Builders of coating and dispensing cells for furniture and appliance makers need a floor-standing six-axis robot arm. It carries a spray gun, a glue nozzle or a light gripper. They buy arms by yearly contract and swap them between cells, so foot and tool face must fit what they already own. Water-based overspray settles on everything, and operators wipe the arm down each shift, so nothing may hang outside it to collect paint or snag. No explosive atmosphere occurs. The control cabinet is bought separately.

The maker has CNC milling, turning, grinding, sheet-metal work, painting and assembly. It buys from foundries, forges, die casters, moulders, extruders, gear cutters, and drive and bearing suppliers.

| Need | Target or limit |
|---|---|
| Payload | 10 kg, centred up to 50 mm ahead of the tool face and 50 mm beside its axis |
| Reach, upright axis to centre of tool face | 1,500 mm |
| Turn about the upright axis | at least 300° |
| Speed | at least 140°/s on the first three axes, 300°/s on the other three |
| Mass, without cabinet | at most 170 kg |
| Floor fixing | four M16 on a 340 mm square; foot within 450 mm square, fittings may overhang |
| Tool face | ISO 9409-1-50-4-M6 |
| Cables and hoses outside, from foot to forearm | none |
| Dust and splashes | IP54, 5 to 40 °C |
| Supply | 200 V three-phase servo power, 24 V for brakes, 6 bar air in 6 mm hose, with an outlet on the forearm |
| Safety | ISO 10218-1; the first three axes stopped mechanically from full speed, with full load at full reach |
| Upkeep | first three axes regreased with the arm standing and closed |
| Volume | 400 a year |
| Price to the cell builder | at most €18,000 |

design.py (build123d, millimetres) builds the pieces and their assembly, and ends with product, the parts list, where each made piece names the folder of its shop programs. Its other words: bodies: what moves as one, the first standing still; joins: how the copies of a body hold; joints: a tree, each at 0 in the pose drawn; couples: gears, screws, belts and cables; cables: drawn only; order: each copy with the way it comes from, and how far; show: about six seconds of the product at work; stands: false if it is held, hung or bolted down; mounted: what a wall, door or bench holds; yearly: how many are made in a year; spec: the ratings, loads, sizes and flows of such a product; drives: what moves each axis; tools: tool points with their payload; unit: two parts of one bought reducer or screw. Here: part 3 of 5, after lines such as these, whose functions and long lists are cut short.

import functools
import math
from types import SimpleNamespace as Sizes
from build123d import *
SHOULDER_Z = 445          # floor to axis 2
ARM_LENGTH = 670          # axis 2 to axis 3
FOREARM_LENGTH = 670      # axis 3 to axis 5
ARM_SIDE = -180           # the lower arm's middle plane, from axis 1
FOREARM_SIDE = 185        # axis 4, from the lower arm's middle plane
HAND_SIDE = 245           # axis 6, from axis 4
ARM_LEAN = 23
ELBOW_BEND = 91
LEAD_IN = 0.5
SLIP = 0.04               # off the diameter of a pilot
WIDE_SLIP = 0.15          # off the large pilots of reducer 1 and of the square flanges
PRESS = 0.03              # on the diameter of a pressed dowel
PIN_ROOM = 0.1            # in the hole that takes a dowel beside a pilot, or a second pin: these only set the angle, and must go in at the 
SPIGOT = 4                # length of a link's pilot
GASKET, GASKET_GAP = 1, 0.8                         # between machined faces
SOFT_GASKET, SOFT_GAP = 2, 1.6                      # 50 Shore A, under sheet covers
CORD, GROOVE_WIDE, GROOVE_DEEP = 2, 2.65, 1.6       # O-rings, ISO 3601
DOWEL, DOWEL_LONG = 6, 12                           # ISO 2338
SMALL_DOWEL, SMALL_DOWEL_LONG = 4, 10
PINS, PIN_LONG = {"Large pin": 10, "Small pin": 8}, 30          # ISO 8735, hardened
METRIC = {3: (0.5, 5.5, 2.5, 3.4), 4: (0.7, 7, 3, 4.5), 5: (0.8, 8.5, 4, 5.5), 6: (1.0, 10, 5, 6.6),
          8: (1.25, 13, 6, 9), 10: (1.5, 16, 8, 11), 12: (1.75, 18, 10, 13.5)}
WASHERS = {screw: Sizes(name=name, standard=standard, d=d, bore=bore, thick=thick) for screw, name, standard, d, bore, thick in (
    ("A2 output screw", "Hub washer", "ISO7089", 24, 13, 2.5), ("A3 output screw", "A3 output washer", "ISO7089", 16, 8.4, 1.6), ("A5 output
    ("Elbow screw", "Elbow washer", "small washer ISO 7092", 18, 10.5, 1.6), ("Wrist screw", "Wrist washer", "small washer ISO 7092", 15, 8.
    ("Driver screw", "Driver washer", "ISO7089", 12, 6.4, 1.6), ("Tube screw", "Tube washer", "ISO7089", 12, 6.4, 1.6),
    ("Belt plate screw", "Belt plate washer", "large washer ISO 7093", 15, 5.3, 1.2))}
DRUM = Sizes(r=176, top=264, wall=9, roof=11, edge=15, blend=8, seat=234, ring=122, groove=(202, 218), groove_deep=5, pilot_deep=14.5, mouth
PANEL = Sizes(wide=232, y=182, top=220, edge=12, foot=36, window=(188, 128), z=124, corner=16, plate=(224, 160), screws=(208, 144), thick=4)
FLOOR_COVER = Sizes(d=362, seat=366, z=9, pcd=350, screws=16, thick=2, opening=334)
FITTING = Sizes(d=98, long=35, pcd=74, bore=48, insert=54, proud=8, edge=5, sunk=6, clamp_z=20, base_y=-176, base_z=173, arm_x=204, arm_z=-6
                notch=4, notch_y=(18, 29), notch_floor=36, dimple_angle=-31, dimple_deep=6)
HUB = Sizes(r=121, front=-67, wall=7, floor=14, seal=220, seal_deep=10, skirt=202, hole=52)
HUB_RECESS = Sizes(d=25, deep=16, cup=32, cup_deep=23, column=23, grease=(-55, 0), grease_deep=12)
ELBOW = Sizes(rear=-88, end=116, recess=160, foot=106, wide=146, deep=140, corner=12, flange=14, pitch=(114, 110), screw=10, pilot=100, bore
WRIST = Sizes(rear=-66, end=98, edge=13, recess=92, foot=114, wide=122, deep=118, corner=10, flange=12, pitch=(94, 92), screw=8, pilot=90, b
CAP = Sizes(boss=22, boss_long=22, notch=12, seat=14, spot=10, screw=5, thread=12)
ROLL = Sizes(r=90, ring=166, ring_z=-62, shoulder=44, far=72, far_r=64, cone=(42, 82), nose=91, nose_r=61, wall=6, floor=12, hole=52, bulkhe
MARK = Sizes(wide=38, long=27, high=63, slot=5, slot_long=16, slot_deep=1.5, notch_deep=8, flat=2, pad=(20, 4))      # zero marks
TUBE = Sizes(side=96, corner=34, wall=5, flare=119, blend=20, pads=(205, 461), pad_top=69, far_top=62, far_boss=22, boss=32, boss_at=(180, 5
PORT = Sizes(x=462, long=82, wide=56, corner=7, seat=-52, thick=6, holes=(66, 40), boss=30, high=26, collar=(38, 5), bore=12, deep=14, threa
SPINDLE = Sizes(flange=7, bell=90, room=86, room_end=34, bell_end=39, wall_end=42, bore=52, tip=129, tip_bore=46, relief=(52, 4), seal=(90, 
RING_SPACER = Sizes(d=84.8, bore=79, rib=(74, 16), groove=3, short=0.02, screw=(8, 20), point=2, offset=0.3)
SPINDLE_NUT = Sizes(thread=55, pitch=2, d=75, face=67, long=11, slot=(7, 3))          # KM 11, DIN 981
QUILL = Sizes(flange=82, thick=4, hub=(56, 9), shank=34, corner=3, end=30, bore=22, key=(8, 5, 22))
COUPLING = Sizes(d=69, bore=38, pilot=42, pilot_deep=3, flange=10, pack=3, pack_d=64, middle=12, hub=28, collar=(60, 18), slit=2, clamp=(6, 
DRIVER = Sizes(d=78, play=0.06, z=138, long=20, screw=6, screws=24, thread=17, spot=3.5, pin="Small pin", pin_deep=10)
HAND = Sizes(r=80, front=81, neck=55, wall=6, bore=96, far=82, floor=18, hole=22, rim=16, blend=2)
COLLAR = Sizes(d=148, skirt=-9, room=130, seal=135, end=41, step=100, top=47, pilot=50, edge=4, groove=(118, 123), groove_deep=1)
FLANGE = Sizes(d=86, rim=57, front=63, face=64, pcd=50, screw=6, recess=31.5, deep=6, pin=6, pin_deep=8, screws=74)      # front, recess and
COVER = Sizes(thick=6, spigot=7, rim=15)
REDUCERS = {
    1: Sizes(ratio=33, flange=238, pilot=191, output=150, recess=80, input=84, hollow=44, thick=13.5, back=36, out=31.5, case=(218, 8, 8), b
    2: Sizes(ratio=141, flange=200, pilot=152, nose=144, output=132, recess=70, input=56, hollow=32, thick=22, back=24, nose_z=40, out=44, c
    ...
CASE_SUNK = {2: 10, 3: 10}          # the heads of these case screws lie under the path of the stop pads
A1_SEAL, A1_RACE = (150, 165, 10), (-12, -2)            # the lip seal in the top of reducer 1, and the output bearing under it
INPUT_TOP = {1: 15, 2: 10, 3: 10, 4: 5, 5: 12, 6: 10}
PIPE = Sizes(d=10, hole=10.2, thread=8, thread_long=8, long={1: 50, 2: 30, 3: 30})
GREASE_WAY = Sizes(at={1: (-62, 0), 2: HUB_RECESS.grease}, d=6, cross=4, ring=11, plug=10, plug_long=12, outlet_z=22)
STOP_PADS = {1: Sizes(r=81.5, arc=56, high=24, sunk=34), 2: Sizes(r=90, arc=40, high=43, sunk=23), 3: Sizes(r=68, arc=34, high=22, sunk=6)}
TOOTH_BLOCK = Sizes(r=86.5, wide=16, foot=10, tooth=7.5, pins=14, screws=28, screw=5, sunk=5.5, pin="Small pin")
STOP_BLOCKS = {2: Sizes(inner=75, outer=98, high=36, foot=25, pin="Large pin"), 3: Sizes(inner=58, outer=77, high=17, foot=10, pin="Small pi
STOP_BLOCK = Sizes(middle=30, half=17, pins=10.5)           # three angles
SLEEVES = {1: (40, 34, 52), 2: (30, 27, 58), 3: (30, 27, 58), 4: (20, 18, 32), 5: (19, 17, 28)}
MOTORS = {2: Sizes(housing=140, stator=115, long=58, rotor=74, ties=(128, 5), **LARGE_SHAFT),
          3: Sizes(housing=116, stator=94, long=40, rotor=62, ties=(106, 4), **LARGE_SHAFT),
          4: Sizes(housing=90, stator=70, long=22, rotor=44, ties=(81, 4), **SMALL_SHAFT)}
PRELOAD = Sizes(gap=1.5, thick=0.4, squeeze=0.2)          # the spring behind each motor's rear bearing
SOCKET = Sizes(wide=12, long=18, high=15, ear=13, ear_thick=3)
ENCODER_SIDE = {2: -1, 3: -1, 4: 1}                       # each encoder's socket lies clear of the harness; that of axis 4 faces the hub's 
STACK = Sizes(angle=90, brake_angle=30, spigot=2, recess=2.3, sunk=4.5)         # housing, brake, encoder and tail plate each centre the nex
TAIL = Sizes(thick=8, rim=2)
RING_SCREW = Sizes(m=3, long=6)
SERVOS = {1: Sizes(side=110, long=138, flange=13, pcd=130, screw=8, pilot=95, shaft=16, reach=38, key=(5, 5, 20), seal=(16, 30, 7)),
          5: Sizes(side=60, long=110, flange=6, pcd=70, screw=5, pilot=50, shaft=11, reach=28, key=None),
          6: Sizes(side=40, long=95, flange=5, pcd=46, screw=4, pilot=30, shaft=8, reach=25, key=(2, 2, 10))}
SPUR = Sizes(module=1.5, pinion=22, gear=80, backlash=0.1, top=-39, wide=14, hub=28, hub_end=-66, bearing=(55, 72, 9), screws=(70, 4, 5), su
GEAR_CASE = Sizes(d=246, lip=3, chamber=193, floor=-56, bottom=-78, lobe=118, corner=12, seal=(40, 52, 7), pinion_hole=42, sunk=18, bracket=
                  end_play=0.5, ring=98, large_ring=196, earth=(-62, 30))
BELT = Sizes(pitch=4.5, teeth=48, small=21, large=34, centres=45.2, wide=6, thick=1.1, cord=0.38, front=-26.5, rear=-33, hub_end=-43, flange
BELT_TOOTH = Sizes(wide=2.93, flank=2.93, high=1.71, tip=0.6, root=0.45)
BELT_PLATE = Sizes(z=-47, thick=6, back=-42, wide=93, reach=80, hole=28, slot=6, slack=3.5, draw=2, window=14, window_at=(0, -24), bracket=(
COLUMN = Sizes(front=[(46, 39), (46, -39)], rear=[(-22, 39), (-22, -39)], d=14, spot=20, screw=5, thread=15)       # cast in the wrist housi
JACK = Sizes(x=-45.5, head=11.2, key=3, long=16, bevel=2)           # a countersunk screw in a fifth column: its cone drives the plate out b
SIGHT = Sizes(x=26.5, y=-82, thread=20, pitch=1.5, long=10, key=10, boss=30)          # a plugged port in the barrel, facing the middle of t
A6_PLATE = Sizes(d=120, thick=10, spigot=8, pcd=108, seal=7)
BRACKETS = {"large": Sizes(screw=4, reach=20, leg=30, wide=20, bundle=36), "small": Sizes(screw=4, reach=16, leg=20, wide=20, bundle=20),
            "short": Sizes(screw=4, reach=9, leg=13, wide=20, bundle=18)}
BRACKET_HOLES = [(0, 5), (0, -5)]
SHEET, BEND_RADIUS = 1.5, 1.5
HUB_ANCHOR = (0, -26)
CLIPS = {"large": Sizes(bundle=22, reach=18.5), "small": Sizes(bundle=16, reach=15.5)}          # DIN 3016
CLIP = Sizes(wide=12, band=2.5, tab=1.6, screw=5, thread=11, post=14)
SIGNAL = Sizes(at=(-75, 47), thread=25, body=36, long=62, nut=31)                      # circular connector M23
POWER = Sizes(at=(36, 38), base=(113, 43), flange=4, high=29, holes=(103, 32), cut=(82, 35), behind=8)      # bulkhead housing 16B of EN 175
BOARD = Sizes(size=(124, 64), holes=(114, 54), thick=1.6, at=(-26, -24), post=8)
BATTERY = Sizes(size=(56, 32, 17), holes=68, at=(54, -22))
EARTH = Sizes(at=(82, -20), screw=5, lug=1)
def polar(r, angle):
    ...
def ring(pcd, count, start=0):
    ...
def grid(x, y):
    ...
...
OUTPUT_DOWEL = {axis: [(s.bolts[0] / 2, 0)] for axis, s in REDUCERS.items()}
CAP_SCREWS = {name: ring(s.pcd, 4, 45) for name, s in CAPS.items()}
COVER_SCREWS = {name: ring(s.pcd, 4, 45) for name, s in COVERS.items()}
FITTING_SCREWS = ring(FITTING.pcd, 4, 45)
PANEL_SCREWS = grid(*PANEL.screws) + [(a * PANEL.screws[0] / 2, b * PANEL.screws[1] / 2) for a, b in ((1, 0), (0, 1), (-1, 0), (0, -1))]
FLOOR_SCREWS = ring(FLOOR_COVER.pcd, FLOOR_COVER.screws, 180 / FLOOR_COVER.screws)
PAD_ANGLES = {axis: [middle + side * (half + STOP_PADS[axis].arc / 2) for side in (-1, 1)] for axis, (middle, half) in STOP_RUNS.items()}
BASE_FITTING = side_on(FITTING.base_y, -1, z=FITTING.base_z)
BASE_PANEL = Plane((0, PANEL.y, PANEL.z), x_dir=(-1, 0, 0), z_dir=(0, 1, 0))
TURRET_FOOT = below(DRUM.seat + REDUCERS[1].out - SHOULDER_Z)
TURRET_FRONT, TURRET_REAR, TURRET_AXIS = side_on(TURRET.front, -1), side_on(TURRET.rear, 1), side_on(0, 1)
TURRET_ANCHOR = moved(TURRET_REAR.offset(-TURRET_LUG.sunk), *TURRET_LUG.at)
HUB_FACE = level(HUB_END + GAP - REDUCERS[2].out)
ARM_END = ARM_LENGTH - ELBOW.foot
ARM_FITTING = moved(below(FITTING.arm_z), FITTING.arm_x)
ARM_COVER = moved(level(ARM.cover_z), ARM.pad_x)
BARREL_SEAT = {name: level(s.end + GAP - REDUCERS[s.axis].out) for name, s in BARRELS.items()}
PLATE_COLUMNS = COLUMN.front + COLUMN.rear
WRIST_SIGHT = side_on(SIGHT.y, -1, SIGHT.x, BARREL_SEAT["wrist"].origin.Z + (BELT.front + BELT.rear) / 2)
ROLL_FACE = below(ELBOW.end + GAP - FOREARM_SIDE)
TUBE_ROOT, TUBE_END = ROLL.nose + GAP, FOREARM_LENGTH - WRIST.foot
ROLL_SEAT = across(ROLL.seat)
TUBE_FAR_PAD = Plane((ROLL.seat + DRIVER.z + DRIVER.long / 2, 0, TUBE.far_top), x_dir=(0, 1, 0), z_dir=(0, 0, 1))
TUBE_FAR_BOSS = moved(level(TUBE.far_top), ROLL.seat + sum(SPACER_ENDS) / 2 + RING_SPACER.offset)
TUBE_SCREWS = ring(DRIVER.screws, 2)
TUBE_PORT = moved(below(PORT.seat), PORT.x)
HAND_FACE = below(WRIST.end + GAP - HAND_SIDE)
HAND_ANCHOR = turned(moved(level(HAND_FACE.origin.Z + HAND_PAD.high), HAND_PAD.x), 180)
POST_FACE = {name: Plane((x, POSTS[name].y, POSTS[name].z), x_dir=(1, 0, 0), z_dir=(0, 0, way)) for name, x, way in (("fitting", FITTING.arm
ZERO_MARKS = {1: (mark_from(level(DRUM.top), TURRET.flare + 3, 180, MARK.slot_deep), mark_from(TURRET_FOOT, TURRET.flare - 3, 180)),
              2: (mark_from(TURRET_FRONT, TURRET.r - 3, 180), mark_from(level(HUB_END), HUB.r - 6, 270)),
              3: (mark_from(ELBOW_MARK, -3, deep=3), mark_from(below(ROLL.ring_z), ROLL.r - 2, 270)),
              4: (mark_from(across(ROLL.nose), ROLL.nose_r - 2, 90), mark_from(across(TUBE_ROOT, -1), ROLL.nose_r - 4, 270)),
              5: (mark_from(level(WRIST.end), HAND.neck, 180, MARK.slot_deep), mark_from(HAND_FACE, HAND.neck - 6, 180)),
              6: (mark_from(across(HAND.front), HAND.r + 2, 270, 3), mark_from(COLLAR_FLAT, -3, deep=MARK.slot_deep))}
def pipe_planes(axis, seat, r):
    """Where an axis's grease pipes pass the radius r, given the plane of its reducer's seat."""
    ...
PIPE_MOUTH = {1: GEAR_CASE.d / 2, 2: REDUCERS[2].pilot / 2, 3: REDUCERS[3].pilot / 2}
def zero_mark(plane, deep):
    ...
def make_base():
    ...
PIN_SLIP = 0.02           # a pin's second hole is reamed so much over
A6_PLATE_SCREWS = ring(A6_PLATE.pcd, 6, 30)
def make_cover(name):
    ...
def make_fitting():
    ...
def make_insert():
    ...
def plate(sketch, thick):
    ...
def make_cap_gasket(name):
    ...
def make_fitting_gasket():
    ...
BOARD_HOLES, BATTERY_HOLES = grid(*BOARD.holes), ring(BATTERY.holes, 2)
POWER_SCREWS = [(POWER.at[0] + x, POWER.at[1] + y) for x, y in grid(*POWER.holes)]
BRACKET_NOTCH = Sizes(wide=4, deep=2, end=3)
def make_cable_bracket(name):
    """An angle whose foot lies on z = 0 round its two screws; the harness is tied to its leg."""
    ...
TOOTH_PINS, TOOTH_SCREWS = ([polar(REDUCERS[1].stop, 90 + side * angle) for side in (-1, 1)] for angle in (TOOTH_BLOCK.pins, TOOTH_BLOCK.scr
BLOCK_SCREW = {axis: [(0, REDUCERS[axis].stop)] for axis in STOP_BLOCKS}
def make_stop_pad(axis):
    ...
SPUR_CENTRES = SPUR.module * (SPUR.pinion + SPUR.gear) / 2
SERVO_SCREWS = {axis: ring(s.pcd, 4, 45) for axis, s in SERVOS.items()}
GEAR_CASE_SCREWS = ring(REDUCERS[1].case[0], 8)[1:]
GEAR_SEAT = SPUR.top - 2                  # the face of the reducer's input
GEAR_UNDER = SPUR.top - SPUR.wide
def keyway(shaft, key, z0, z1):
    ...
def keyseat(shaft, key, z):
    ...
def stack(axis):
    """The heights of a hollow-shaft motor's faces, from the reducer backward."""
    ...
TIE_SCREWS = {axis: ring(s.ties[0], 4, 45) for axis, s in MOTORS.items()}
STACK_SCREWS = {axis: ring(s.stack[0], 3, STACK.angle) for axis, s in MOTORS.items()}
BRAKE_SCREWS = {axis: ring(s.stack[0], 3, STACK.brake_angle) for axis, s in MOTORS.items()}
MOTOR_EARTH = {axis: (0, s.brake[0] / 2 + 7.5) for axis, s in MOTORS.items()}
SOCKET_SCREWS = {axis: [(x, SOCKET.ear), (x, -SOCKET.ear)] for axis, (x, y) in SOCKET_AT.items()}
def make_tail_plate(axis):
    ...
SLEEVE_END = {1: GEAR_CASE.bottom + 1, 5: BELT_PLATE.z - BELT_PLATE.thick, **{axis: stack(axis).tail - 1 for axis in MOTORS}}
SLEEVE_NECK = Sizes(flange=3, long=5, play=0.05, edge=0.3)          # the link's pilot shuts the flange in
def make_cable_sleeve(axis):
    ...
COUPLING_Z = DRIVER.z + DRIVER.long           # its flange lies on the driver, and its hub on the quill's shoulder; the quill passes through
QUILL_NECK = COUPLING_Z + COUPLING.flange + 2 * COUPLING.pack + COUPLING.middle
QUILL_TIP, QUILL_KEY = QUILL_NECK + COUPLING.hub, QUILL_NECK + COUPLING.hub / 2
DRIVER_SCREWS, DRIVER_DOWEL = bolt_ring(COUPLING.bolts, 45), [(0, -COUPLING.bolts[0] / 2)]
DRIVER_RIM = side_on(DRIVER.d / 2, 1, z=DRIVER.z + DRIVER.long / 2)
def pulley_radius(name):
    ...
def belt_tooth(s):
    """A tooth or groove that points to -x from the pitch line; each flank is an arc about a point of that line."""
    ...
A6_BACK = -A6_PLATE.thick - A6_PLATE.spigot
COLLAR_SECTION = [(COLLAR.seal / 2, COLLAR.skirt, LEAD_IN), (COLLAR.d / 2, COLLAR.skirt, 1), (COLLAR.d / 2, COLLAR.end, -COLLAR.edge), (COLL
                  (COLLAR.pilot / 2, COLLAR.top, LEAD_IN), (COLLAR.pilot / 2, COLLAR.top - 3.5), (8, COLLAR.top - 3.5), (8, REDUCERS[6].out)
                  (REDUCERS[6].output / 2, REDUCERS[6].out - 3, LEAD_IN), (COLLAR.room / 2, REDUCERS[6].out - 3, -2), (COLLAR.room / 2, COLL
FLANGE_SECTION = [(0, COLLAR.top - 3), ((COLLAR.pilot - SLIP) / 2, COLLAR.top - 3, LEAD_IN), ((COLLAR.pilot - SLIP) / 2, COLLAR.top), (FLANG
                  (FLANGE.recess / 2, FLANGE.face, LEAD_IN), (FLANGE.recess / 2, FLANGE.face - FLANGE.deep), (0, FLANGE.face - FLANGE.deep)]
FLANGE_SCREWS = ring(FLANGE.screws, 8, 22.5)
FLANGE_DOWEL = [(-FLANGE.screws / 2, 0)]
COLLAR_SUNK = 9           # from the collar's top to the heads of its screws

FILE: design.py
def make_collar():
    with BuildPart() as collar:
        turn(COLLAR_SECTION)
        cleared(level(COLLAR.top), OUTPUT_SCREWS[6], REDUCERS[6].bolts[2], COLLAR.top - REDUCERS[6].out, sunk=COLLAR_SUNK)
        tapped(level(COLLAR.top), FLANGE_SCREWS, 4, 10)
        bored(level(COLLAR.top), OUTPUT_DOWEL[6], SMALL_DOWEL - PRESS, COLLAR.top - REDUCERS[6].out)
        dowelled(level(COLLAR.top), FLANGE_DOWEL, SMALL_DOWEL, SMALL_DOWEL_LONG / 2)
        turn(sleeve(*reversed(COLLAR.groove), COLLAR.end - COLLAR.groove_deep, COLLAR.end), mode=Mode.SUBTRACT)
        with Locations((0, MARK.flat - COLLAR.d / 2, 0)):           # the flat of the zero mark
            Box(COLLAR.d, 10, 4 * COLLAR.top, align=(Align.CENTER, Align.MAX, Align.CENTER), mode=Mode.SUBTRACT)
        zero_mark(*ZERO_MARKS[6][1])
    return collar.part


def make_tool_flange():
    face = level(FLANGE.face)
    with BuildPart() as flange:
        turn(FLANGE_SECTION)
        cleared(level(FLANGE.rim), FLANGE_SCREWS, 4, FLANGE.rim - COLLAR.top, sunk=5)
        tapped(face, ring(FLANGE.pcd, 4, 45), FLANGE.screw, 10)
        drilled(face, [(FLANGE.pcd / 2, 0)], FLANGE.pin - 0.2, FLANGE.pin_deep + 1)
        bored(face, [(FLANGE.pcd / 2, 0)], FLANGE.pin, FLANGE.pin_deep)
        dowelled(below(COLLAR.top), FLANGE_DOWEL, SMALL_DOWEL, SMALL_DOWEL_LONG / 2 + 1, -PIN_SLIP)
    return flange.part


# ---------------------------------------------------------------- bought parts, to their outside sizes

PLAY = 0.3                # between the parts of one bought unit


def hexagon(plane, across_flats, amount, mode=Mode.ADD):
    with BuildSketch(plane) as sketch:
        RegularPolygon(across_flats / 2, 6, major_radius=False)
    extrude(sketch.sketch, amount, mode=mode)


def revolved(section):
    with BuildPart() as piece:
        turn(section)
    return piece.part


@functools.cache
def make_screw(m, long):
    head, key = METRIC[m][1:3]
    with BuildPart() as screw:
        turn([(0, -long), (m / 2, -long, 0.4), (m / 2, 0), (head / 2, 0), (head / 2, m, m / 10), (0, m)])
        hexagon(level(m), key, -0.55 * m, Mode.SUBTRACT)
    return screw.part


@functools.cache
def make_set_screw(m, long):
    with BuildPart() as screw:
        turn([(0, -long), (m / 2, -long, 0.45), (m / 2, 0), (0, 0)])
        hexagon(Plane.XY, m / 2, -m / 2, Mode.SUBTRACT)
    return screw.part


@functools.cache
def make_dowel(d=DOWEL, long=DOWEL_LONG):
    return revolved(sleeve(d, 0, 0, long, edge=d / 10))


def make_key(key):
    with BuildSketch() as sketch:
        SlotOverall(key[2], key[0])
    return plate(sketch.sketch, key[1])


def o_ring_bore(d):
    return round(2 * (d - 2 * GROOVE_DEEP - 0.4)) / 2


def make_face_ring(bore):
    with BuildPart() as cord:
        Torus((bore + CORD) / 2, CORD / 2)
    return cord.part


def make_o_ring(d):
    """For a spigot of diameter d."""
    return make_face_ring(o_ring_bore(d))


def make_washer(s):
    return revolved(sleeve(s.d, s.bore, 0, s.thick))


def make_bush(size):
    """As fitted, with its running clearance."""
    return revolved(sleeve(size[1] + PRESS, size[0] + 0.08, 0, size[2], edge=0.3))


def make_grease_pipe(long):
    """Its thread points to -z; the other end is shut by its plug."""
    s = PIPE
    with BuildPart() as pipe:
        turn([(2, -s.thread_long), (s.thread / 2, -s.thread_long, LEAD_IN), (s.thread / 2, 0), (s.d / 2, 0), (s.d / 2, long, LEAD_IN), (0, long), (0, long - 8), (2, long - 8)])
        hexagon(level(long), 4, -3, Mode.SUBTRACT)
    return pipe.part


def make_nut(m, flats, high):
    with BuildPart() as nut:
        hexagon(Plane.XY, flats, high)
        bored(level(high), [(0, 0)], m, high)
    return nut.part


def make_preload_spring(axis):
    """A thin cone that stands on the seat's floor and presses on the outer ring."""
    s, bore, outside = PRELOAD, *MOTORS[axis].bearing[:2]
    inner, outer, top = (bore + outside) / 4 + 0.5, outside / 2 - 0.5, s.gap + s.squeeze
    return revolved([(inner, 0), (outer, top - s.thick), (outer, top), (inner, s.thick)])


def make_lip_seal(size):
    r, outer, wide = size[0] / 2, size[1] / 2 + 0.02, size[2]
    return revolved([(outer, 0), (outer, wide), (r + 0.8, wide), (r + 0.8, wide / 2), (r - 0.15, wide / 4), (r + 0.8, 0.5), (r + 2, 0.5), (r + 2, wide - 1.5), (outer - 1.5, wide - 1.5), (outer - 1.5, 0)])


def make_v_ring(d, high):
    """As fitted: it is stretched by 3 % over the diameter d, and its lip rubs on a face that stands `high` away."""
    r = d / 2 - 0.5
    return revolved([(r, 0), (r + 5.5, 0), (r + 5.5, high - 3), (r + 2.5, high - 2.8), (r + 6.2, high), (r + 5.7, high + 0.5), (r, high - 2.2)])


def make_bearing_ring(size, which):
    """The inner ring with its row of balls, or the outer ring with its race."""
    bore, outside, wide = size[0] / 2, size[1] / 2, size[2]
    split, row = bore + (outside - bore) / 3, bore + (outside - bore) * 3 / 4
    if which == "inner":
        return revolved([(bore, 0), (split, 0), (split, wide / 4), (row, wide / 4), (row, wide * 3 / 4), (split, wide * 3 / 4), (split, wide), (bore, wide)])
    lip, row, near, far = outside - (outside - bore) / 3, row + 0.05, wide / 4 - 0.05, wide * 3 / 4 + 0.05
    return revolved([(lip, 0), (outside, 0, 0.3), (outside, wide, 0.3), (lip, wide), (lip, far), (row, far), (row, near), (lip, near)])


def make_spindle_nut():
    s = SPINDLE_NUT
    with BuildPart() as nut:
        turn([(s.thread / 2, 0), (s.face / 2, 0), (s.d / 2, 2.3), (s.d / 2, s.long, LEAD_IN), (s.thread / 2, s.long)])
        with BuildSketch():
            with PolarLocations(s.d / 2, 4):
                Rectangle(2 * s.slot[1], s.slot[0])
        extrude(amount=s.long, mode=Mode.SUBTRACT)
    return nut.part


COUPLING_CLAMP = side_on(COUPLING.clamp[2], 1, -COUPLING.clamp[1], QUILL_TIP - COUPLING.collar[1] / 2)          # the seat of its clamp screw
COUPLING_THREAD = COUPLING_CLAMP.offset(-COUPLING.clamp[2] - COUPLING.slit / 2)


def make_coupling():
    """Flange, disc pack, middle ring, disc pack, and a slit hub with a keyway."""
    s, r, pack, collar = COUPLING, COUPLING.d / 2, COUPLING.pack_d / 2, QUILL_TIP - COUPLING.collar[1]
    waists = [point for z in (COUPLING_Z + s.flange, QUILL_NECK - s.pack) for point in ((r, z), (pack, z), (pack, z + s.pack), (r, z + s.pack))]
    with BuildPart() as coupling:
        turn([(s.pilot / 2, COUPLING_Z, LEAD_IN), (r, COUPLING_Z, LEAD_IN), *waists, (r, collar - s.slit), (s.collar[0] / 2, collar - s.slit), (s.collar[0] / 2, QUILL_TIP, 1), (QUILL.end / 2, QUILL_TIP),
              (QUILL.end / 2, QUILL_NECK, LEAD_IN), (s.bore / 2, QUILL_NECK), (s.bore / 2, COUPLING_Z + s.pilot_deep), (s.pilot / 2, COUPLING_Z + s.pilot_deep)])
        keyway(QUILL.end, QUILL.key, QUILL_NECK, QUILL_TIP)
        with Locations((0, 0, collar)):
            Box(r, s.slit, s.collar[1], align=(Align.MAX, Align.CENTER, Align.MIN), mode=Mode.SUBTRACT)
            Box(r, s.d, s.slit, align=(Align.MAX, Align.CENTER, Align.MAX), mode=Mode.SUBTRACT)
        bored(COUPLING_CLAMP, [(0, 0)], counterbore(s.clamp[0]), 0, above=r)
        cleared(COUPLING_CLAMP, [(0, 0)], s.clamp[0], s.clamp[2])
        bored(COUPLING_THREAD, [(0, 0)], s.clamp[0], r)
        bored(level(COUPLING_Z + s.flange), DRIVER_SCREWS, s.bolts[2], s.flange)
        bored(level(COUPLING_Z + s.flange), DRIVER_DOWEL, DOWEL + PIN_ROOM, s.flange)
    return coupling.part


def make_cone_screw():
    (m, long), tip = RING_SPACER.screw, RING_SPACER.point / 2
    with BuildPart() as screw:
        turn([(0, -long), (tip, -long), (m / 2, m / 2 - tip - long), (m / 2, 0), (0, 0)])
        hexagon(Plane.XY, m / 2, -m / 2, Mode.SUBTRACT)
    return screw.part

JACK_CONE = (JACK.head - COLUMN.screw) / 2


def make_jack_screw():
    r = COLUMN.screw / 2
    with BuildPart() as screw:
        turn([(0, -JACK.long), (r, -JACK.long, LEAD_IN), (r, -JACK_CONE), (JACK.head / 2, 0), (0, 0)])
        hexagon(Plane.XY, JACK.key, -2, Mode.SUBTRACT)
    return screw.part


def make_sight_plug():
    with BuildPart() as plug:
        turn([(0, -SIGHT.long), (SIGHT.thread / 2, -SIGHT.long, 1), (SIGHT.thread / 2, 0), (0, 0)])
        hexagon(Plane.XY, SIGHT.key, -SIGHT.long / 2, Mode.SUBTRACT)
    return plug.part


OUTPUT_THREAD = {2: 22, 3: 16, 4: 11, 5: 13, 6: 11}
STOP_ANGLE = {1: 180, 2: STOP_BLOCK.middle, 3: STOP_BLOCK.middle}
STOP_PIN = {1: TOOTH_BLOCK.pin, **{axis: s.pin for axis, s in STOP_BLOCKS.items()}}
PIN_DEEP = {1: PIN_LONG - TOOTH_BLOCK.foot, 2: PIN_LONG / 2, 3: PIN_LONG / 2}            # in the reducer's case


def on_stop(axis, *angles):
    return [polar(REDUCERS[axis].stop, STOP_ANGLE[axis] + angle) for angle in angles]


STOP_PINS = {1: on_stop(1, -TOOTH_BLOCK.pins, TOOTH_BLOCK.pins), **{axis: on_stop(axis, -STOP_BLOCK.pins, STOP_BLOCK.pins) for axis in STOP_BLOCKS}}


def case_threads(axis):
    """The tapped holes of a reducer's case, as (z, way into the metal, points, screw, depth)."""
    s = REDUCERS[axis]
    rear = {1: [(GEAR_CASE_SCREWS, 6, 13)], 5: [], 6: [], **{a: [(TIE_SCREWS[a], m.ties[1], 10.5)] for a, m in MOTORS.items()}}[axis]
    return [(-s.back, 1, *row) for row in rear] + [(s.thick, -1, on_stop(1, -TOOTH_BLOCK.screws, TOOTH_BLOCK.screws), TOOTH_BLOCK.screw, 14)] * (axis == 1)


def grease_ports(axis):
    return pipe_planes(axis, Plane.XY, PIPE_MOUTH[axis]) if axis in (2, 3) else []


def output_threads(axis):
    s = REDUCERS[axis]
    return [(s.out, -1, OUTPUT_SCREWS[axis], s.bolts[2], OUTPUT_THREAD[axis])] if axis > 1 else []


def input_threads(axis):
    return [(GEAR_SEAT, 1, bolt_ring(SPUR.screws), SPUR.screws[2], 12)] if axis == 1 else []


def threaded(rows):
    for z, way, points, m, deep in rows:
        bored(level(z + deep * (way > 0)), points, m, deep)


def race_ends(axis):
    """Where a reducer's output bearing lies."""
    return A1_RACE if axis == 1 else (2, REDUCERS[axis].thick - 2)


def make_reducer_case(axis):
    s, (low, high) = REDUCERS[axis], race_ends(axis)
    bore, shaft = s.output / 2 + PLAY, s.input / 2 + PLAY
    race = [(bore, high + PLAY), (bore + 2.5, high + PLAY), (bore + 2.5, low - PLAY), (bore, low - PLAY)]
    with BuildPart() as case:
        if axis == 1:
            turn([(bore, -s.back), ((s.flange - WIDE_SLIP) / 2, -s.back, LEAD_IN), ((s.flange - WIDE_SLIP) / 2, 0), ((s.pilot - WIDE_SLIP) / 2, 0),
                  ((s.pilot - WIDE_SLIP) / 2, s.thick, LEAD_IN), (bore, s.thick), *race])
            cleared(below(-s.back), CASE_SCREWS[1], s.case[2], s.back, sunk=9)
            recess(level(s.thick), *A1_SEAL[1:])
        else:
            turn([(shaft, -s.back), ((s.pilot - SLIP) / 2, -s.back, LEAD_IN), ((s.pilot - SLIP) / 2, 0), (s.flange / 2, 0), (s.flange / 2, s.thick, LEAD_IN), (s.nose / 2, s.thick),
                  (s.nose / 2, s.nose_z), (bore, s.nose_z), *race, (bore, -3), (shaft, -3)])
            cleared(level(s.thick), CASE_SCREWS[axis], s.case[2], s.thick, sunk=CASE_SUNK.get(axis, 0))
        if axis in MOTORS:
            recess(below(-s.back), MOTORS[axis].spigot, MOTORS[axis].plate[0] + PLAY)
        if axis in STOP_PINS:
            for point, room in zip(STOP_PINS[axis], (PIN_SLIP, PIN_ROOM)):
                bored(level(s.thick), [point], PINS[STOP_PIN[axis]] + room, PIN_DEEP[axis] + 1)
        for plane in grease_ports(axis):
            bored(plane, [(0, 0)], PIPE.thread, PIPE.thread_long + 2)
            bored(plane, [(0, 0)], GREASE_WAY.cross, PIPE_MOUTH[axis] - shaft + 1)
        threaded(case_threads(axis))
    return case.part


A1_SUNK = 18              # the heads of the output screws of axis 1


def make_reducer_output(axis):
    s, (low, high) = REDUCERS[axis], race_ends(axis)
    r, rear, top = (s.output - SLIP) / 2, 2 - s.back if axis == 1 else PLAY - 3, INPUT_TOP[axis] + PLAY
    floor, cam = s.out - SPIGOT - 0.5, s.input / 2 + 4 + PLAY
    seat = [(SLEEVES[axis][2] / 2 + 0.5, floor), (SLEEVES[axis][2] / 2 + 0.5, floor - SLEEVE_NECK.flange), (s.hollow / 2, floor - SLEEVE_NECK.flange)] if s.hollow else [(0, floor)]
    chamber = [(cam, top), (cam, -3), (s.input / 2 + PLAY, -3), (s.input / 2 + PLAY, rear)] if axis == 1 else [(cam, top), (cam, rear)]
    with BuildPart() as output:
        turn([(r, rear), (r, low), (r + 2.5, low), (r + 2.5, high), (r, high), (r, s.out, LEAD_IN), (s.recess / 2, s.out, LEAD_IN), (s.recess / 2, floor), *seat, (s.hollow / 2, top), *chamber])
        threaded(output_threads(axis))
        if axis in MOTORS:          # the seat of its inner seal
            turn(sleeve(MOTORS[axis].seal[1], 0, top, stack(axis).seal + MOTORS[axis].seal[2]), mode=Mode.SUBTRACT)
        if axis == 1:
            cleared(below(rear), OUTPUT_SCREWS[1], s.bolts[2], s.out - rear, sunk=A1_SUNK)
        if axis in GREASE_WAY.at:           # its grease port, under the link's grease way, opens into the room of the cam
            port = -GREASE_WAY.at[axis][0]
            bored(level(s.out), [GREASE_WAY.at[axis]], GREASE_WAY.d, s.out - top + GREASE_WAY.d)
            bored(radial(Plane.XY, port, 180, top - GREASE_WAY.d / 2), [(0, 0)], GREASE_WAY.cross, port - cam + 1)
        dowel, long = (DOWEL, DOWEL_LONG) if axis < 6 else (SMALL_DOWEL, SMALL_DOWEL_LONG)
        bored(level(s.out), OUTPUT_DOWEL[axis], dowel + PIN_ROOM, long / 2 + 1)
    return output.part


def make_reducer_input(axis):
    """The eccentric shaft of a cycloidal reducer, or the wave generator of a strain wave one."""
    s, top = REDUCERS[axis], INPUT_TOP[axis]
    drive = {**{a: (m.end, m.key, stack(a).nose + 0.5) for a, m in MOTORS.items()}, 1: (s.hollow, None, GEAR_SEAT), 5: (s.hollow, None, BELT.hub_end), 6: (SERVOS[6].shaft, SERVOS[6].key, -5)}
    bore, key, rear = drive[axis]
    r = (s.input - SLIP) / 2
    with BuildPart() as shaft:
        turn([(bore / 2, rear), (r, rear, LEAD_IN), (r, PLAY - 3), (r + 4, PLAY - 3), (r + 4, top), (bore / 2, top)])
        if key:
            keyway(bore, key, rear, top)
        if axis == 5:
            flat(s.input, rear, BELT.rear)
        threaded(input_threads(axis))
    return shaft.part


def flat(d, z0, z1):
    with Locations((d / 2 - 0.5, 0, z0)):
        Box(2, d, z1 - z0, align=(Align.MIN, Align.CENTER, Align.MIN), mode=Mode.SUBTRACT)


def make_stator(axis):
    s, z = MOTORS[axis], stack(axis)
    outer, inner = (s.stator - SLIP) / 2, s.rotor / 2 + 0.6
    coil = (outer - inner - 4) / 2
    with BuildPart() as stator:
        turn(sleeve(2 * outer, 2 * inner, z.iron_end, z.iron))
        with BuildSketch(level(z.stator)):          # twelve coils
            with PolarLocations(inner + 1 + coil, 12):
                RectangleRounded(2 * coil - 1, 0.5 * inner, 2)
        extrude(amount=-s.long)
    return stator.part


def make_rotor(axis):
    s, z = MOTORS[axis], stack(axis)
    with BuildPart() as rotor:
        turn(sleeve(s.rotor, s.seat, z.iron_end, z.iron))
        with BuildSketch(level(z.iron)):            # the gaps between fourteen magnets
            with PolarLocations(s.rotor / 2, 14):
                Rectangle(4, 1.5)
        extrude(amount=z.iron_end - z.iron, mode=Mode.SUBTRACT)
    return rotor.part


def stacked_section(axis, bore, front, rear):
    """A ring with a recess in its front and a pilot on its back."""
    s = MOTORS[axis]
    pilot, end = (s.pilot - SLIP) / 2, rear - STACK.spigot
    return [(bore, end), (pilot, end, 0.3), (pilot, rear), (s.brake[0] / 2, rear), (s.brake[0] / 2, front), (s.pilot / 2, front), (s.pilot / 2, front - STACK.recess), (bore, front - STACK.recess)]


BRAKE_DISC = (5, 10)      # its room, from the brake's front


def make_brake_body(axis):
    s, z = MOTORS[axis], stack(axis)
    hub, disc = s.end / 2 + 4.5, s.stack[0] / 2 - 3.2
    with BuildPart() as body:
        turn([*stacked_section(axis, hub, z.rear, z.brake), (hub, z.rear - BRAKE_DISC[0]), (disc, z.rear - BRAKE_DISC[0]), (disc, z.rear - BRAKE_DISC[1]), (hub, z.rear - BRAKE_DISC[1])])
        cleared(level(z.rear), STACK_SCREWS[axis] + BRAKE_SCREWS[axis], s.stack[1], s.brake[1])
        bored(level(z.brake + STACK.sunk), BRAKE_SCREWS[axis], 9, STACK.sunk)
    return body.part


def make_brake_disc(axis):
    s, z = MOTORS[axis], stack(axis)
    hub, disc = s.end / 2 + 4.5 - PLAY, s.stack[0] / 2 - 3.2 - PLAY
    front, rear, end = z.rear - BRAKE_DISC[0] - PLAY, z.rear - BRAKE_DISC[1] + PLAY, z.rear - STACK.spigot - 0.5
    with BuildPart() as piece:
        turn([(s.end / 2, z.brake + 1), (hub, z.brake + 1), (hub, rear), (disc, rear), (disc, front), (hub, front), (hub, end), (s.end / 2, end)])
        keyway(s.end, s.key, z.brake, z.rear)
    return piece.part


PLUG = Sizes(wide=10, long=12, high=7)
RING_WALL = 7


def encoder_plug(axis):
    """The middle of the encoder socket's mouth."""
    return 0, ENCODER_SIDE[axis] * (MOTORS[axis].brake[0] / 2 + TAIL.rim + 4), stack(axis).encoder + 0.5


def ring_screw(axis, out=RING_WALL):
    """The plane of the encoder ring's set screw, so far out from its bore."""
    z = stack(axis)
    return radial(Plane.XY, MOTORS[axis].ring / 2 + out, 0, (z.ring + z.ring_end) / 2 + 1)


def make_encoder_head(axis):
    s, z = MOTORS[axis], stack(axis)
    with BuildPart() as head:
        turn(stacked_section(axis, s.ring / 2 + RING_WALL + PLAY, z.brake, z.encoder))
        cleared(level(z.brake), STACK_SCREWS[axis], s.stack[1], s.encoder)
        bored(ring_screw(axis), [(0, 0)], RING_SCREW.m + 0.4, 1, above=s.brake[0] / 2)
        with Locations(encoder_plug(axis)):
            Box(PLUG.long, PLUG.wide + 3, PLUG.high, align=(Align.CENTER, Align.CENTER, Align.MIN))
    return head.part


def make_encoder_ring(axis):
    s, z = MOTORS[axis], stack(axis)
    with BuildPart() as piece:
        turn(sleeve(s.ring + 2 * RING_WALL, s.ring, z.ring_end, z.ring))
        bored(ring_screw(axis), [(0, 0)], RING_SCREW.m, RING_WALL + 1)
    return piece.part


@functools.cache
def make_socket():
    with BuildPart() as socket:
        Box(SOCKET.wide, SOCKET.long, SOCKET.high, align=(Align.CENTER, Align.CENTER, Align.MAX))
        with BuildSketch():
            SlotCenterToCenter(2 * SOCKET.ear, 8, rotation=90)
        extrude(amount=-SOCKET.ear_thick)
        cleared(Plane.XY, [(0, SOCKET.ear), (0, -SOCKET.ear)], 3, SOCKET.ear_thick)
    return socket.part


SERVO_NOSE = 2.5


def servo_plugs(axis):
    """The mouths of a servo motor's power and encoder sockets."""
    s = SERVOS[axis]
    return [(0, s.side / 2 + PLUG.high, z - s.long) for z in (45, 12)]


def make_servo_case(axis):
    s = SERVOS[axis]
    notch = s.side / 2 - SERVO_SCREWS[axis][0][0] + METRIC[s.screw][1] / 2 + 1
    with BuildPart() as case:
        with BuildSketch() as flange:
            Rectangle(s.side, s.side)
            chamfer(flange.vertices(), s.side / 14)
        extrude(amount=-s.flange)
        with BuildSketch(level(-s.flange)):             # stator and brake
            Rectangle(s.side, s.side)
            with Locations(*grid(s.side, s.side)):
                RectangleRounded(2 * notch, 2 * notch, notch / 2, mode=Mode.SUBTRACT)
        extrude(amount=s.flange + 24 - s.long)
        turn(sleeve(s.side - 2, 0, -s.long, 24 - s.long, edge=2))           # encoder
        turn(sleeve(s.pilot - SLIP, 0, 0, SERVO_NOSE, edge=0.3))
        with Locations(*servo_plugs(axis)):
            Box(PLUG.long, PLUG.high + 3, PLUG.wide, align=(Align.CENTER, Align.MAX, Align.CENTER))
        cleared(Plane.XY, SERVO_SCREWS[axis], s.screw, s.flange)
        turn([(0, 30 - s.long), (s.side / 4 + PLAY, 30 - s.long), (s.side / 4 + PLAY, -s.flange - 8), (s.shaft / 2 + PLAY, -s.flange - 8), (s.shaft / 2 + PLAY, 3), (0, 3)], mode=Mode.SUBTRACT)
        if axis == 1:           # its oil seal's seat
            bored(level(SERVO_NOSE), [(0, 0)], s.seal[1], s.seal[2])
    return case.part


def servo_key_z(axis):
    s = SERVOS[axis]
    return s.reach - 2 - s.key[2] / 2


def make_servo_rotor(axis):
    s = SERVOS[axis]
    r = (s.shaft - SLIP / 2) / 2
    with BuildPart() as rotor:
        turn([(0, 30 - s.long + PLAY), (s.side / 4, 30 - s.long + PLAY), (s.side / 4, -s.flange - 8 - PLAY), (r, -s.flange - 8 - PLAY), (r, s.reach, LEAD_IN), (0, s.reach)])
        if s.key:
            keyseat(s.shaft, s.key, servo_key_z(axis))
        else:
            flat(s.shaft, 8, s.reach)
    return rotor.part


def belt_run(out):
    """The closed line that lies `out` from the pulleys' tips."""
    large, small = pulley_radius("large") + out, pulley_radius("small") + out
    x, y = polar(1, math.degrees(math.acos((large - small) / BELT.centres)))
    with BuildLine() as run:
        ThreePointArc((-large, 0), polar(large, -120), (large * x, -large * y))
        Line((large * x, -large * y), (BELT.centres + small * x, -small * y))
        ThreePointArc((BELT.centres + small * x, -small * y), (BELT.centres + small, 0), (BELT.centres + small * x, small * y))
        Line((BELT.centres + small * x, small * y), (large * x, large * y))
        ThreePointArc((large * x, large * y), polar(large, 120), (-large, 0))
    return run.wire()


def make_belt():
    pitch_line = belt_run(BELT.cord)
    start = pitch_line.param_at_point((-pulley_radius("large") - BELT.cord, 0, 0))          # a tooth lies in the large pulley's rearmost groove
    shares = [(start + k / BELT.teeth) % 1 for k in range(BELT.teeth)]
    places = [Location(pitch_line.position_at(t), Vector(0, 1).get_signed_angle(pitch_line.tangent_at(t), Vector(0, 0, 1))) for t in shares]
    with BuildSketch() as tooth:            # on a strip of the belt's back, for the rounds at its root
        add(belt_tooth(BELT_TOOTH))
        Rectangle(BELT.cord - 0.02, BELT.pitch - 0.4, align=(Align.MAX, Align.CENTER))
        fillet([v for v in tooth.vertices() if abs(v.Y) < BELT_TOOTH.wide / 2 and -BELT.cord < v.X < 0], BELT_TOOTH.root)
    with BuildPart() as belt:
        with BuildSketch(level((BELT.front + BELT.rear - BELT.wide) / 2)):
            add(Face(belt_run(BELT.thick), [belt_run(0)]))
            with Locations(*places):
                add(tooth.sketch)
        extrude(amount=BELT.wide, dir=(0, 0, 1))
    return belt.part


def make_signal_connector():
    s = SIGNAL
    return revolved([(0, -18), (s.thread / 2, -18), (s.thread / 2, 0), (s.body / 2, 0), (s.body / 2, 6), (s.body / 2 - 3, 6), (s.body / 2 - 3, 30), (s.body / 2, 30), (s.body / 2, s.long, 1),
                     (s.body / 2 - 4, s.long), (s.body / 2 - 4, s.long - 12), (0, s.long - 12)])


def make_connector_nut():
    return revolved(sleeve(SIGNAL.nut, SIGNAL.thread, -5, 0, edge=0.5))


def make_power_connector():
    s = POWER
    with BuildPart() as housing:
        with BuildSketch():
            RectangleRounded(*s.base, 4)
        extrude(amount=s.flange)
        with BuildSketch():
            RectangleRounded(s.cut[0] + 11, s.base[1], 5)
        extrude(amount=s.high)
        with BuildSketch(level(s.high)):            # the mouth, down to the insert
            RectangleRounded(*s.cut, 3)
        extrude(amount=-6, mode=Mode.SUBTRACT)
        with BuildSketch():                         # the insert's back, with its crimp contacts
            RectangleRounded(s.cut[0] - 3, s.cut[1] - 1, 2)
        extrude(amount=-PANEL.thick - s.behind)
        cleared(level(s.flange), grid(*s.holes), 4, s.flange)
    return housing.part


def make_air_fitting(thread, through, flats):
    """A push-in fitting for 6 mm hose, with its thread toward -z."""
    with BuildPart() as fitting:
        turn([(1.5, -through), (thread / 2, -through), (thread / 2, 0), (5, 0), (5, 14), (1.5, 14)])
        hexagon(Plane.XY, flats, 5)
        bored(level(14), [(0, 0)], 6, 10)
        bored(level(14), [(0, 0)], 3, 14)
    return fitting.part


def make_air_cartridge():
    r = (PORT.bore + PRESS) / 2
    return revolved([(2, 0), (r, 0, LEAD_IN), (r, PORT.deep), (3, PORT.deep), (3, 2), (2, 2)])


LUG_END = 14              # from a ring terminal's hole to the end of its crimp


def make_earth_lug():
    with BuildPart() as lug:
        with BuildSketch():
            Circle(5)
            Rectangle(LUG_END, 4.5, align=(Align.MIN, Align.CENTER))
            Circle(METRIC[EARTH.screw][3] / 2, mode=Mode.SUBTRACT)
        extrude(amount=EARTH.lug)
        with Locations((LUG_END, 0, 0)):
            Box(6, 4.5, 4, align=(Align.MAX, Align.CENTER, Align.MIN))
    return lug.part


def make_spacer():
    with BuildPart() as spacer:
        hexagon(Plane.XY, 5.5, BOARD.post)
        turn(sleeve(3, 0, -PANEL.thick, 0))
        bored(level(BOARD.post), [(0, 0)], 3, 6)
    return spacer.part


def make_battery():
    with BuildPart() as pack:
        Box(*BATTERY.size, align=(Align.CENTER, Align.CENTER, Align.MIN))
        fillet(pack.edges().filter_by(Axis.X).group_by(Axis.Z)[-1], 7)
        with BuildSketch():
            SlotCenterToCenter(BATTERY.holes, 10)
        extrude(amount=2)
        cleared(level(2), BATTERY_HOLES, 3, 2)
    return pack.part


def make_cable_tie(name):
    s, notch = BRACKETS[name], BRACKET_NOTCH
    middle = -s.reach - s.bundle / 2
    with BuildPart() as tie:
        with BuildSketch(level(s.leg - notch.end - notch.wide + 0.25)):
            for more, mode in ((1, Mode.ADD), (0, Mode.SUBTRACT)):
                with Locations((middle, 0)):
                    Circle(s.bundle / 2 - 1 + more, mode=mode)
                    Rectangle(s.bundle / 2 + SHEET + more, s.wide - 2 * notch.deep + 2 * more, align=(Align.MIN, Align.CENTER), mode=mode)
        extrude(amount=notch.wide - 0.5)
    return tie.part


def clip_eye(name):
    """The middle of a clip's loop, as y and z."""
    return -CLIPS[name].reach, CLIPS[name].bundle / 2 + CLIP.band


def make_cable_clip(name):
    """A cushioned P-clip: its tab lies on z = 0 round its screw, and the harness runs along x."""
    (y, z), loop = clip_eye(name), across(-CLIP.wide / 2)
    with BuildPart() as clip:
        with BuildSketch():
            Circle(CLIP.wide / 2)
            Rectangle(CLIP.wide, -y, align=(Align.CENTER, Align.MAX))
        extrude(amount=CLIP.tab)
        turn(sleeve(2 * z, CLIPS[name].bundle, 0, CLIP.wide), moved(loop, y, z))
        cleared(level(CLIP.tab), [(0, 0)], CLIP.screw, CLIP.tab)
    return clip.part


# ---------------------------------------------------------------- where the links, drives and screws stand

def on(frame, plane=Plane.XY, point=(0, 0)):
    return frame * plane.location * Pos(*point)


BASE = Location()
TURRET_AT = Pos(0, 0, SHOULDER_Z)
ARM_AT = TURRET_AT * Rot(-90, 0, 0) * Pos(0, 0, ARM_SIDE) * Rot(0, 0, -90 - ARM_LEAN)
ELBOW_AT = ARM_AT * Pos(ARM_LENGTH, 0, 0)
FOREARM_AT = ELBOW_AT * Rot(0, 0, ELBOW_BEND) * Pos(0, 0, FOREARM_SIDE)
WRIST_AT = FOREARM_AT * Pos(FOREARM_LENGTH, 0, 0)
HAND_AT = WRIST_AT * Pos(0, 0, HAND_SIDE)
FLIP = Rot(180, 0, 0)

DRIVE = {1: Pos(0, 0, DRUM.seat), 2: on(TURRET_AT, TURRET_FRONT), 3: on(ELBOW_AT, BARREL_SEAT["elbow"]), 4: on(FOREARM_AT, ROLL_SEAT),
         5: on(WRIST_AT, BARREL_SEAT["wrist"]), 6: on(HAND_AT, across(HAND.front + A6_PLATE.thick))}
LINK_FACE = {1: on(TURRET_AT, TURRET_FOOT), 2: on(ARM_AT, HUB_FACE), 3: on(FOREARM_AT, ROLL_FACE), 4: on(FOREARM_AT, across(ROLL.seat + REDUCERS[4].out, -1)), 5: on(HAND_AT, HAND_FACE)}
OUTPUT = {6: DRIVE[6], **{axis: face * FLIP * Pos(0, 0, -REDUCERS[axis].out) for axis, face in LINK_FACE.items()}}
MOTOR = {2: DRIVE[2], 3: DRIVE[3] * Rot(0, 0, -90), 4: DRIVE[4]}
PINION_AT = DRIVE[1] * Pos(SPUR_CENTRES, 0, 0) * Rot(0, 0, 180 / SPUR.pinion)
SERVO = {1: DRIVE[1] * Pos(SPUR_CENTRES, 0, GEAR_CASE.bottom), 5: DRIVE[5] * Pos(BELT.centres, 0, SLEEVE_END[5]) * Rot(0, 0, 90), 6: DRIVE[6] * Pos(0, 0, A6_BACK)}
SERVO_ROTOR = {1: PINION_AT * Pos(0, 0, GEAR_CASE.bottom), 5: SERVO[5] * Rot(0, 0, -90), 6: DRIVE[6] * Pos(0, 0, A6_BACK)}
PULLEY_AT = {"large": DRIVE[5], "small": DRIVE[5] * Pos(BELT.centres, 0, 0)}
CAP_FACE = {"turret": on(TURRET_AT, TURRET_REAR), "elbow": on(ELBOW_AT, below(ELBOW.rear)), "wrist": on(WRIST_AT, below(WRIST.rear))}
CAP_AT = {name: face * Pos(0, 0, GASKET_GAP) for name, face in CAP_FACE.items()}
SQUEEZED, SOFT_SQUEEZED = Pos(0, 0, (GASKET_GAP - GASKET) / 2), Pos(0, 0, (SOFT_GAP - SOFT_GASKET) / 2)
COVER_AT = {"arm": on(ARM_AT, ARM_COVER), "hub": on(FOREARM_AT, level(ROLL.far)), "hand": on(HAND_AT, level(HAND.far))}
FITTING_FACE = [on(BASE, BASE_FITTING), on(ARM_AT, ARM_FITTING) * Rot(0, 0, -90)]
FITTING_AT = [face * Pos(0, 0, GASKET_GAP) for face in FITTING_FACE]
PANEL_AT = on(BASE, BASE_PANEL.offset(SOFT_GAP))
INWARD = Rot(0, 180, 0)
BOARD_AT = PANEL_AT * Pos(*BOARD.at, -BOARD.post) * INWARD
BATTERY_AT = PANEL_AT * Pos(*BATTERY.at) * INWARD * Rot(0, 0, 90)
EARTH_AT = PANEL_AT * Pos(*EARTH.at) * INWARD
# The supply's earth and the bond on the panel's stud, the bond's other end on the gear case, and the earth cores on the housings of motors 2, 3 and 4
LUG_AT = [EARTH_AT * Rot(0, 0, 90), EARTH_AT * Pos(0, 0, EARTH.lug) * Rot(0, 0, -90), on(DRIVE[1], below(GEAR_CASE.bottom), GEAR_CASE.earth) * Rot(0, 0, -90),
          *[MOTOR[axis] * Pos(*MOTOR_EARTH[axis], stack(axis).rear) * INWARD for axis in MOTORS]]
FLOOR_AT = on(BASE, below(FLOOR_COVER.z - SOFT_GAP))
PORT_AT = on(FOREARM_AT, TUBE_PORT)
IN_GROOVE = Pos(0, 0, -GROOVE_DEEP / 2)
BLOCK_AT = {axis: DRIVE[axis] * Pos(0, 0, REDUCERS[axis].thick) * Rot(0, 0, angle - 90) for axis, angle in STOP_ANGLE.items()}
PIN_AT = {axis: [DRIVE[axis] * Pos(*point, REDUCERS[axis].thick - PIN_DEEP[axis]) for point in points] for axis, points in STOP_PINS.items()}
DRIVER_PIN_AT = on(DRIVE[4], DRIVER_RIM.offset(-DRIVER.pin_deep))
PIPE_AT = {axis: [on(DRIVE[axis], plane.offset(0.5)) for plane in pipe_planes(axis, Plane.XY, r)] for axis, r in PIPE_MOUTH.items()}
TAIL_AT = {axis: MOTOR[axis] * Pos(0, 0, stack(axis).encoder) for axis in MOTORS}
TUBE_PAD_AT = on(FOREARM_AT, TUBE_FAR_PAD)
STOP_PAD_AT = {axis: [LINK_FACE[axis] * Rot(0, 0, angle - 90) * Pos(0, 0, -STOP_PADS[axis].sunk) for angle in angles] for axis, angles in PAD_ANGLES.items()}
CONE_SCREW_AT = on(FOREARM_AT, TUBE_FAR_BOSS.offset(RING_SPACER.d / 2 - RING_SPACER.groove + RING_SPACER.offset + RING_SPACER.point / 2 + RING_SPACER.screw[1] - TUBE.far_top))
JACK_AT = DRIVE[5] * Pos(JACK.x, 0, SLEEVE_END[5] + BELT_PLATE.back + JACK.bevel - JACK.x - JACK.head / 2) * FLIP
SIGHT_AT = on(WRIST_AT, WRIST_SIGHT)


def bracket_at(frame, z, point):
    """A cable bracket with its screws each side of this point, with its leg toward the axis."""
    return frame * Pos(*point, z) * Rot(0, 0, math.degrees(math.atan2(point[1], point[0]))) * FLIP


BRACKET_AT = {1: bracket_at(DRIVE[1], GEAR_CASE.bottom, GEAR_CASE.bracket), **{axis: bracket_at(MOTOR[axis], stack(axis).tail, BRAKE_SCREWS[axis][0]) for axis in MOTORS},
              5: bracket_at(DRIVE[5], SLEEVE_END[5], BELT_PLATE.bracket)}
ANCHOR_AT = {"turret": on(TURRET_AT, TURRET_ANCHOR), "forearm hub": bracket_at(MOTOR[4], stack(4).tail, HUB_ANCHOR) * Rot(0, 0, 180), "wrist": on(HAND_AT, HAND_ANCHOR)}
LARGE_BRACKET_AT, SMALL_BRACKET_AT = [BRACKET_AT[1], BRACKET_AT[2], BRACKET_AT[3], ANCHOR_AT["turret"]], [BRACKET_AT[4], BRACKET_AT[5], ANCHOR_AT["wrist"]]
CLIP_AT = {name: on(FOREARM_AT if name == "port" else ARM_AT, plane) for name, plane in POST_FACE.items()}
CLIP_SIZE = {"fitting": "large", "cover": "large", "port": "small"}
FIXED = {1: "base", 2: "turret", 3: "lower arm", 4: "forearm hub", 5: "forearm", 6: "wrist"}
MOVING = {1: "turret", 2: "lower arm", 3: "forearm hub", 4: "forearm", 5: "wrist", 6: "flange"}


def seats(frame, z, points, down=False):
    """Where the heads of screws bear: at the points of a face at z, which looks up or down."""
    return [frame * Pos(*point, z) * (FLIP if down else Pos()) for point in points]


def key_at(frame, shaft, key, z):
    return on(frame, Plane((shaft / 2 - key[1] / 2, 0, z), x_dir=(0, 0, 1), z_dir=(1, 0, 0)))


# Socket cap screws: body, thread, length, seats on the work. All are zinc flake coated, and class 12.9 in the drives.
# Those that go into or bear on aluminium are tightened as class 8.8: M4 2.7, M5 5.4, M6 9.3, M8 23, M10 45 and M12 77 N m.
# They, the set screws, plugs, pipes, spacers and the spindle's nut go in with a locking compound, which also seals the threads that run through
SCREWS = {
    "A1 case screw": ("base", 8, 40, seats(DRIVE[1], 9 - REDUCERS[1].back, CASE_SCREWS[1], True)),
    "A1 output screw": ("turret", 10, 70, seats(OUTPUT[1], 2 + A1_SUNK - REDUCERS[1].back, OUTPUT_SCREWS[1], True)),
    "Centre gear screw": ("A1 input", 5, 16, seats(DRIVE[1], GEAR_UNDER + SPUR.sunk, bolt_ring(SPUR.screws), True)),
    "Gear case screw": ("base", 6, 35, seats(DRIVE[1], GEAR_CASE.bottom + GEAR_CASE.sunk, GEAR_CASE_SCREWS, True)),
    **{f"A{axis} bracket screw": (FIXED[axis], 4, long, seats(BRACKET_AT[axis], SHEET, BRACKET_HOLES)) for axis, long in ((1, 10), (2, 8), (3, 8), (4, 8), (5, 8))},
    **{name: (body, 4, long, seats(ANCHOR_AT[body], SHEET, BRACKET_HOLES))
       for name, body, long in (("Turret anchor screw", "turret", 10), ("Hub anchor screw", "forearm hub", 8), ("Wrist anchor screw", "wrist", 10))},
    "Arm clip screw": ("lower arm", CLIP.screw, 10, [CLIP_AT[name] * Pos(0, 0, CLIP.tab) for name in ("fitting", "cover")]),
    "Tube clip screw": ("forearm", CLIP.screw, 10, seats(CLIP_AT["port"], CLIP.tab, [(0, 0)])),
    "A1 block screw": ("base", TOOTH_BLOCK.screw, 16, seats(BLOCK_AT[1], TOOTH_BLOCK.foot - TOOTH_BLOCK.sunk, TOOTH_SCREWS)),
    **{f"A{axis} motor screw": (FIXED[axis], SERVOS[axis].screw, long, seats(SERVO[axis], -SERVOS[axis].flange, SERVO_SCREWS[axis], True)) for axis, long in ((1, 25), (5, 12), (6, 12))},
    **{f"A{axis} case screw": (FIXED[axis], REDUCERS[axis].case[2], long, seats(DRIVE[axis], REDUCERS[axis].thick - CASE_SUNK.get(axis, 0) + SPINDLE.flange * (axis == 4), CASE_SCREWS[axis][axis in STOP_BLOCKS:]))
       for axis, long in ((2, 30), (3, 25), (4, 25), (5, 20), (6, 16))},
    **{f"A{axis} block screw": (FIXED[axis], REDUCERS[axis].case[2], long, seats(BLOCK_AT[axis], STOP_BLOCKS[axis].foot, BLOCK_SCREW[axis])) for axis, long in ((2, 65), (3, 45))},
    **{f"A{axis} output screw": (MOVING[axis], REDUCERS[axis].bolts[2], long, seats(OUTPUT[axis], REDUCERS[axis].out + grip, OUTPUT_SCREWS[axis]))
       for axis, long, grip in ((2, 130, HUB_FACE.origin.Z - HUB.front - HUB_RECESS.deep), (3, 25, ROLL.floor), (4, 12, QUILL.thick), (5, 30, HAND.floor), (6, 16, COLLAR.top - COLLAR_SUNK - REDUCERS[6].out))},
    **{f"A{axis} tie screw": (FIXED[axis], MOTORS[axis].ties[1], long, seats(MOTOR[axis], stack(axis).rear, TIE_SCREWS[axis], True)) for axis, long in ((2, 100), (3, 80), (4, 55))},
    **{f"A{axis} brake screw": (FIXED[axis], 4, long, seats(MOTOR[axis], stack(axis).brake + STACK.sunk, BRAKE_SCREWS[axis], True)) for axis, long in ((2, 25), (3, 25), (4, 20))},
    **{f"A{axis} encoder screw": (FIXED[axis], 4, long, seats(MOTOR[axis], stack(axis).tail, STACK_SCREWS[axis], True)) for axis, long in ((2, 50), (3, 50), (4, 40))},
    **{f"A{axis} earth screw": (FIXED[axis], EARTH.screw, 8, seats(LUG_AT[axis + 1], EARTH.lug, [(0, 0)])) for axis in MOTORS},
    "Driver screw": ("forearm", COUPLING.bolts[2], 30, seats(DRIVE[4], DRIVER.z, DRIVER_SCREWS, True)),
    "Coupling screw": ("forearm", COUPLING.clamp[0], 25, [on(DRIVE[4], COUPLING_CLAMP)]),
    "Tube screw": ("forearm", DRIVER.screw, 40, seats(TUBE_PAD_AT, 0, TUBE_SCREWS)),
    **{f"A{axis} socket screw": (FIXED[axis], 3, 8, seats(MOTOR[axis], stack(axis).rear - SOCKET.ear_thick, SOCKET_SCREWS[axis], True)) for axis in MOTORS},
    "Grease plug": ("lower arm", 10, 12, seats(ARM_AT, HUB.front + HUB_RECESS.grease_deep, [HUB_RECESS.grease], True)),

    "Elbow screw": ("lower arm", ELBOW.screw, 35, seats(on(ARM_AT, across(ARM_END)), -ELBOW.flange, grid(*ELBOW.pitch), True)),
    "Wrist screw": ("forearm", WRIST.screw, 30, seats(on(FOREARM_AT, across(TUBE_END)), -WRIST.flange, grid(*WRIST.pitch), True)),
    "Belt plate screw": ("forearm", COLUMN.screw, 20, seats(DRIVE[5], SLEEVE_END[5], PLATE_COLUMNS, True)),
    "A6 plate screw": ("wrist", 4, 12, seats(DRIVE[6], -4.5, A6_PLATE_SCREWS)),
    "Flange screw": ("flange", 4, 12, seats(DRIVE[6], FLANGE.rim - 5, FLANGE_SCREWS)),
    **{f"{name.title()} cap screw": (body, CAP.screw, 25, seats(CAP_AT[name], CAP.seat, CAP_SCREWS[name])) for name, body in (("turret", "turret"), ("elbow", "lower arm"), ("wrist", "forearm"))},
    **{f"{name.title()} cover screw": (body, 4, 12, seats(COVER_AT[name], COVER.thick, COVER_SCREWS[size]))
       for name, body, size in (("arm", "lower arm", "small"), ("hub", "forearm hub", "large"), ("hand", "wrist", "small"))},
    "Base fitting screw": ("base", 5, 40, seats(FITTING_AT[0], FITTING.long - FITTING.sunk, FITTING_SCREWS)),
    "Arm fitting screw": ("lower arm", 5, 40, seats(FITTING_AT[1], FITTING.long - FITTING.sunk, FITTING_SCREWS)),
    "Port screw": ("forearm", 5, 12, seats(PORT_AT, PORT.thick, grid(*PORT.holes))),
    "Power screw": ("base", 4, 8, seats(PANEL_AT, PANEL.thick + POWER.flange, POWER_SCREWS)),
    "Panel screw": ("base", 5, 12, seats(PANEL_AT, PANEL.thick, PANEL_SCREWS)),
    "Board screw": ("base", 3, 6, seats(BOARD_AT, BOARD.thick, BOARD_HOLES)),
    "Battery screw": ("base", 3, 6, seats(BATTERY_AT, 2, BATTERY_HOLES)),
    "Earth stud": ("base", EARTH.screw, 12, seats(PANEL_AT, PANEL.thick, [EARTH.at])),
    "Earth screw": ("base", EARTH.screw, 8, seats(LUG_AT[2], EARTH.lug, [(0, 0)])),
    "Floor screw": ("base", 4, 10, seats(FLOOR_AT, FLOOR_COVER.thick, FLOOR_SCREWS)),
}


def screws(name):
    body, m, long, places = SCREWS[name]
    return [place * Pos(0, 0, WASHERS[name].thick if name in WASHERS else 0) * make_screw(m, long) for place in places]


def washers(screw):
    part = make_washer(WASHERS[screw])
    return [place * part for place in SCREWS[screw][3]]


def bearings(axis, which):
    s, z = MOTORS[axis], stack(axis)
    part = make_bearing_ring(s.bearing, which)
    return [MOTOR[axis] * Pos(0, 0, at) * part for at in (z.plate, z.room - s.bearing[2])]


def shaft_keys(axis):
    s = MOTORS[axis]
    part = make_key(s.key)
    return [key_at(MOTOR[axis], s.end, s.key, z) * part for z in stack(axis).keys]


# Both seals of a rotor shaft turn their open side to the reducer's grease
SHAFT_SEAL_AT = {axis: MOTOR[axis] * Pos(0, 0, stack(axis).plate + s.bearing[2] + 1 + s.seal[2]) * FLIP for axis, s in MOTORS.items()}
INNER_SEAL_AT = {axis: MOTOR[axis] * Pos(0, 0, stack(axis).seal) for axis in MOTORS}
RING_SCREW_AT = {axis: on(MOTOR[axis], ring_screw(axis, RING_SCREW.long - SLIP / 2)) for axis in MOTORS}
PLATE_RING_AT = {axis: MOTOR[axis] * Pos(0, 0, stack(axis).reducer + 1.5 + GROOVE_WIDE / 2) for axis in MOTORS}
SPRING_AT = {axis: MOTOR[axis] * Pos(0, 0, stack(axis).room - s.bearing[2] - PRELOAD.gap) for axis, s in MOTORS.items()}
COVER_RING = Pos(0, 0, GROOVE_WIDE / 2 - 5)
OUTPUT_SEALS = {1: A1_SEAL, 2: (REDUCERS[2].flange, HUB.seal, HUB.seal_deep), 4: SPINDLE.seal, 5: (REDUCERS[5].output, WRIST.recess, 10), 6: (A6_PLATE.d, COLLAR.seal, A6_PLATE.seal)}
DOWEL_AT = [*[on(LINK_FACE[axis], point=OUTPUT_DOWEL[axis][0]) for axis in LINK_FACE], on(ARM_AT, across(ARM_END), (ELBOW.dowel, 0)), on(FOREARM_AT, across(TUBE_END), (WRIST.dowel, 0)),
            on(DRIVE[4], level(COUPLING_Z), DRIVER_DOWEL[0])]
SMALL_DOWEL_AT = [DRIVE[6] * Pos(*point, z - SMALL_DOWEL_LONG / 2) for [point], z in ((OUTPUT_DOWEL[6], REDUCERS[6].out), (FLANGE_DOWEL, COLLAR.top))]


if __name__ == "__main__":
    set_screw, spacer, tail_plate, stop_pads = make_set_screw(4, 5), make_spacer(), make_tail_plate(2), {axis: make_stop_pad(axis) for axis in STOP_PADS}
    barrel_gasket, small_cover, fitting, insert = make_cap_gasket("elbow"), make_cover("small"), make_fitting(), make_insert()
    large_bracket, small_bracket, fitting_gasket = make_cable_bracket("large"), make_cable_bracket("small"), make_fitting_gasket()
    assembly = Compound(children=[
        # Base and axis 1
        BASE * make_base(),  # Base-1
        DRIVE[1] * make_reducer_case(1),  # A1 reducer case-1
        OUTPUT[1] * make_reducer_output(1),  # A1 reducer output-1
        DRIVE[1] * make_reducer_input(1),  # A1 reducer input-1
        DRIVE[1] * Pos(0, 0, REDUCERS[1].thick - A1_SEAL[2]) * make_lip_seal(A1_SEAL),  # A1 output seal-1
        OUTPUT[1] * make_cable_sleeve(1),  # A1 cable sleeve-1
        *screws("A1 case screw"),  # A1 case screw
        *screws("A1 output screw"),  # A1 output screw
        SERVO[1] * make_servo_case(1),  # A1 servo motor-1
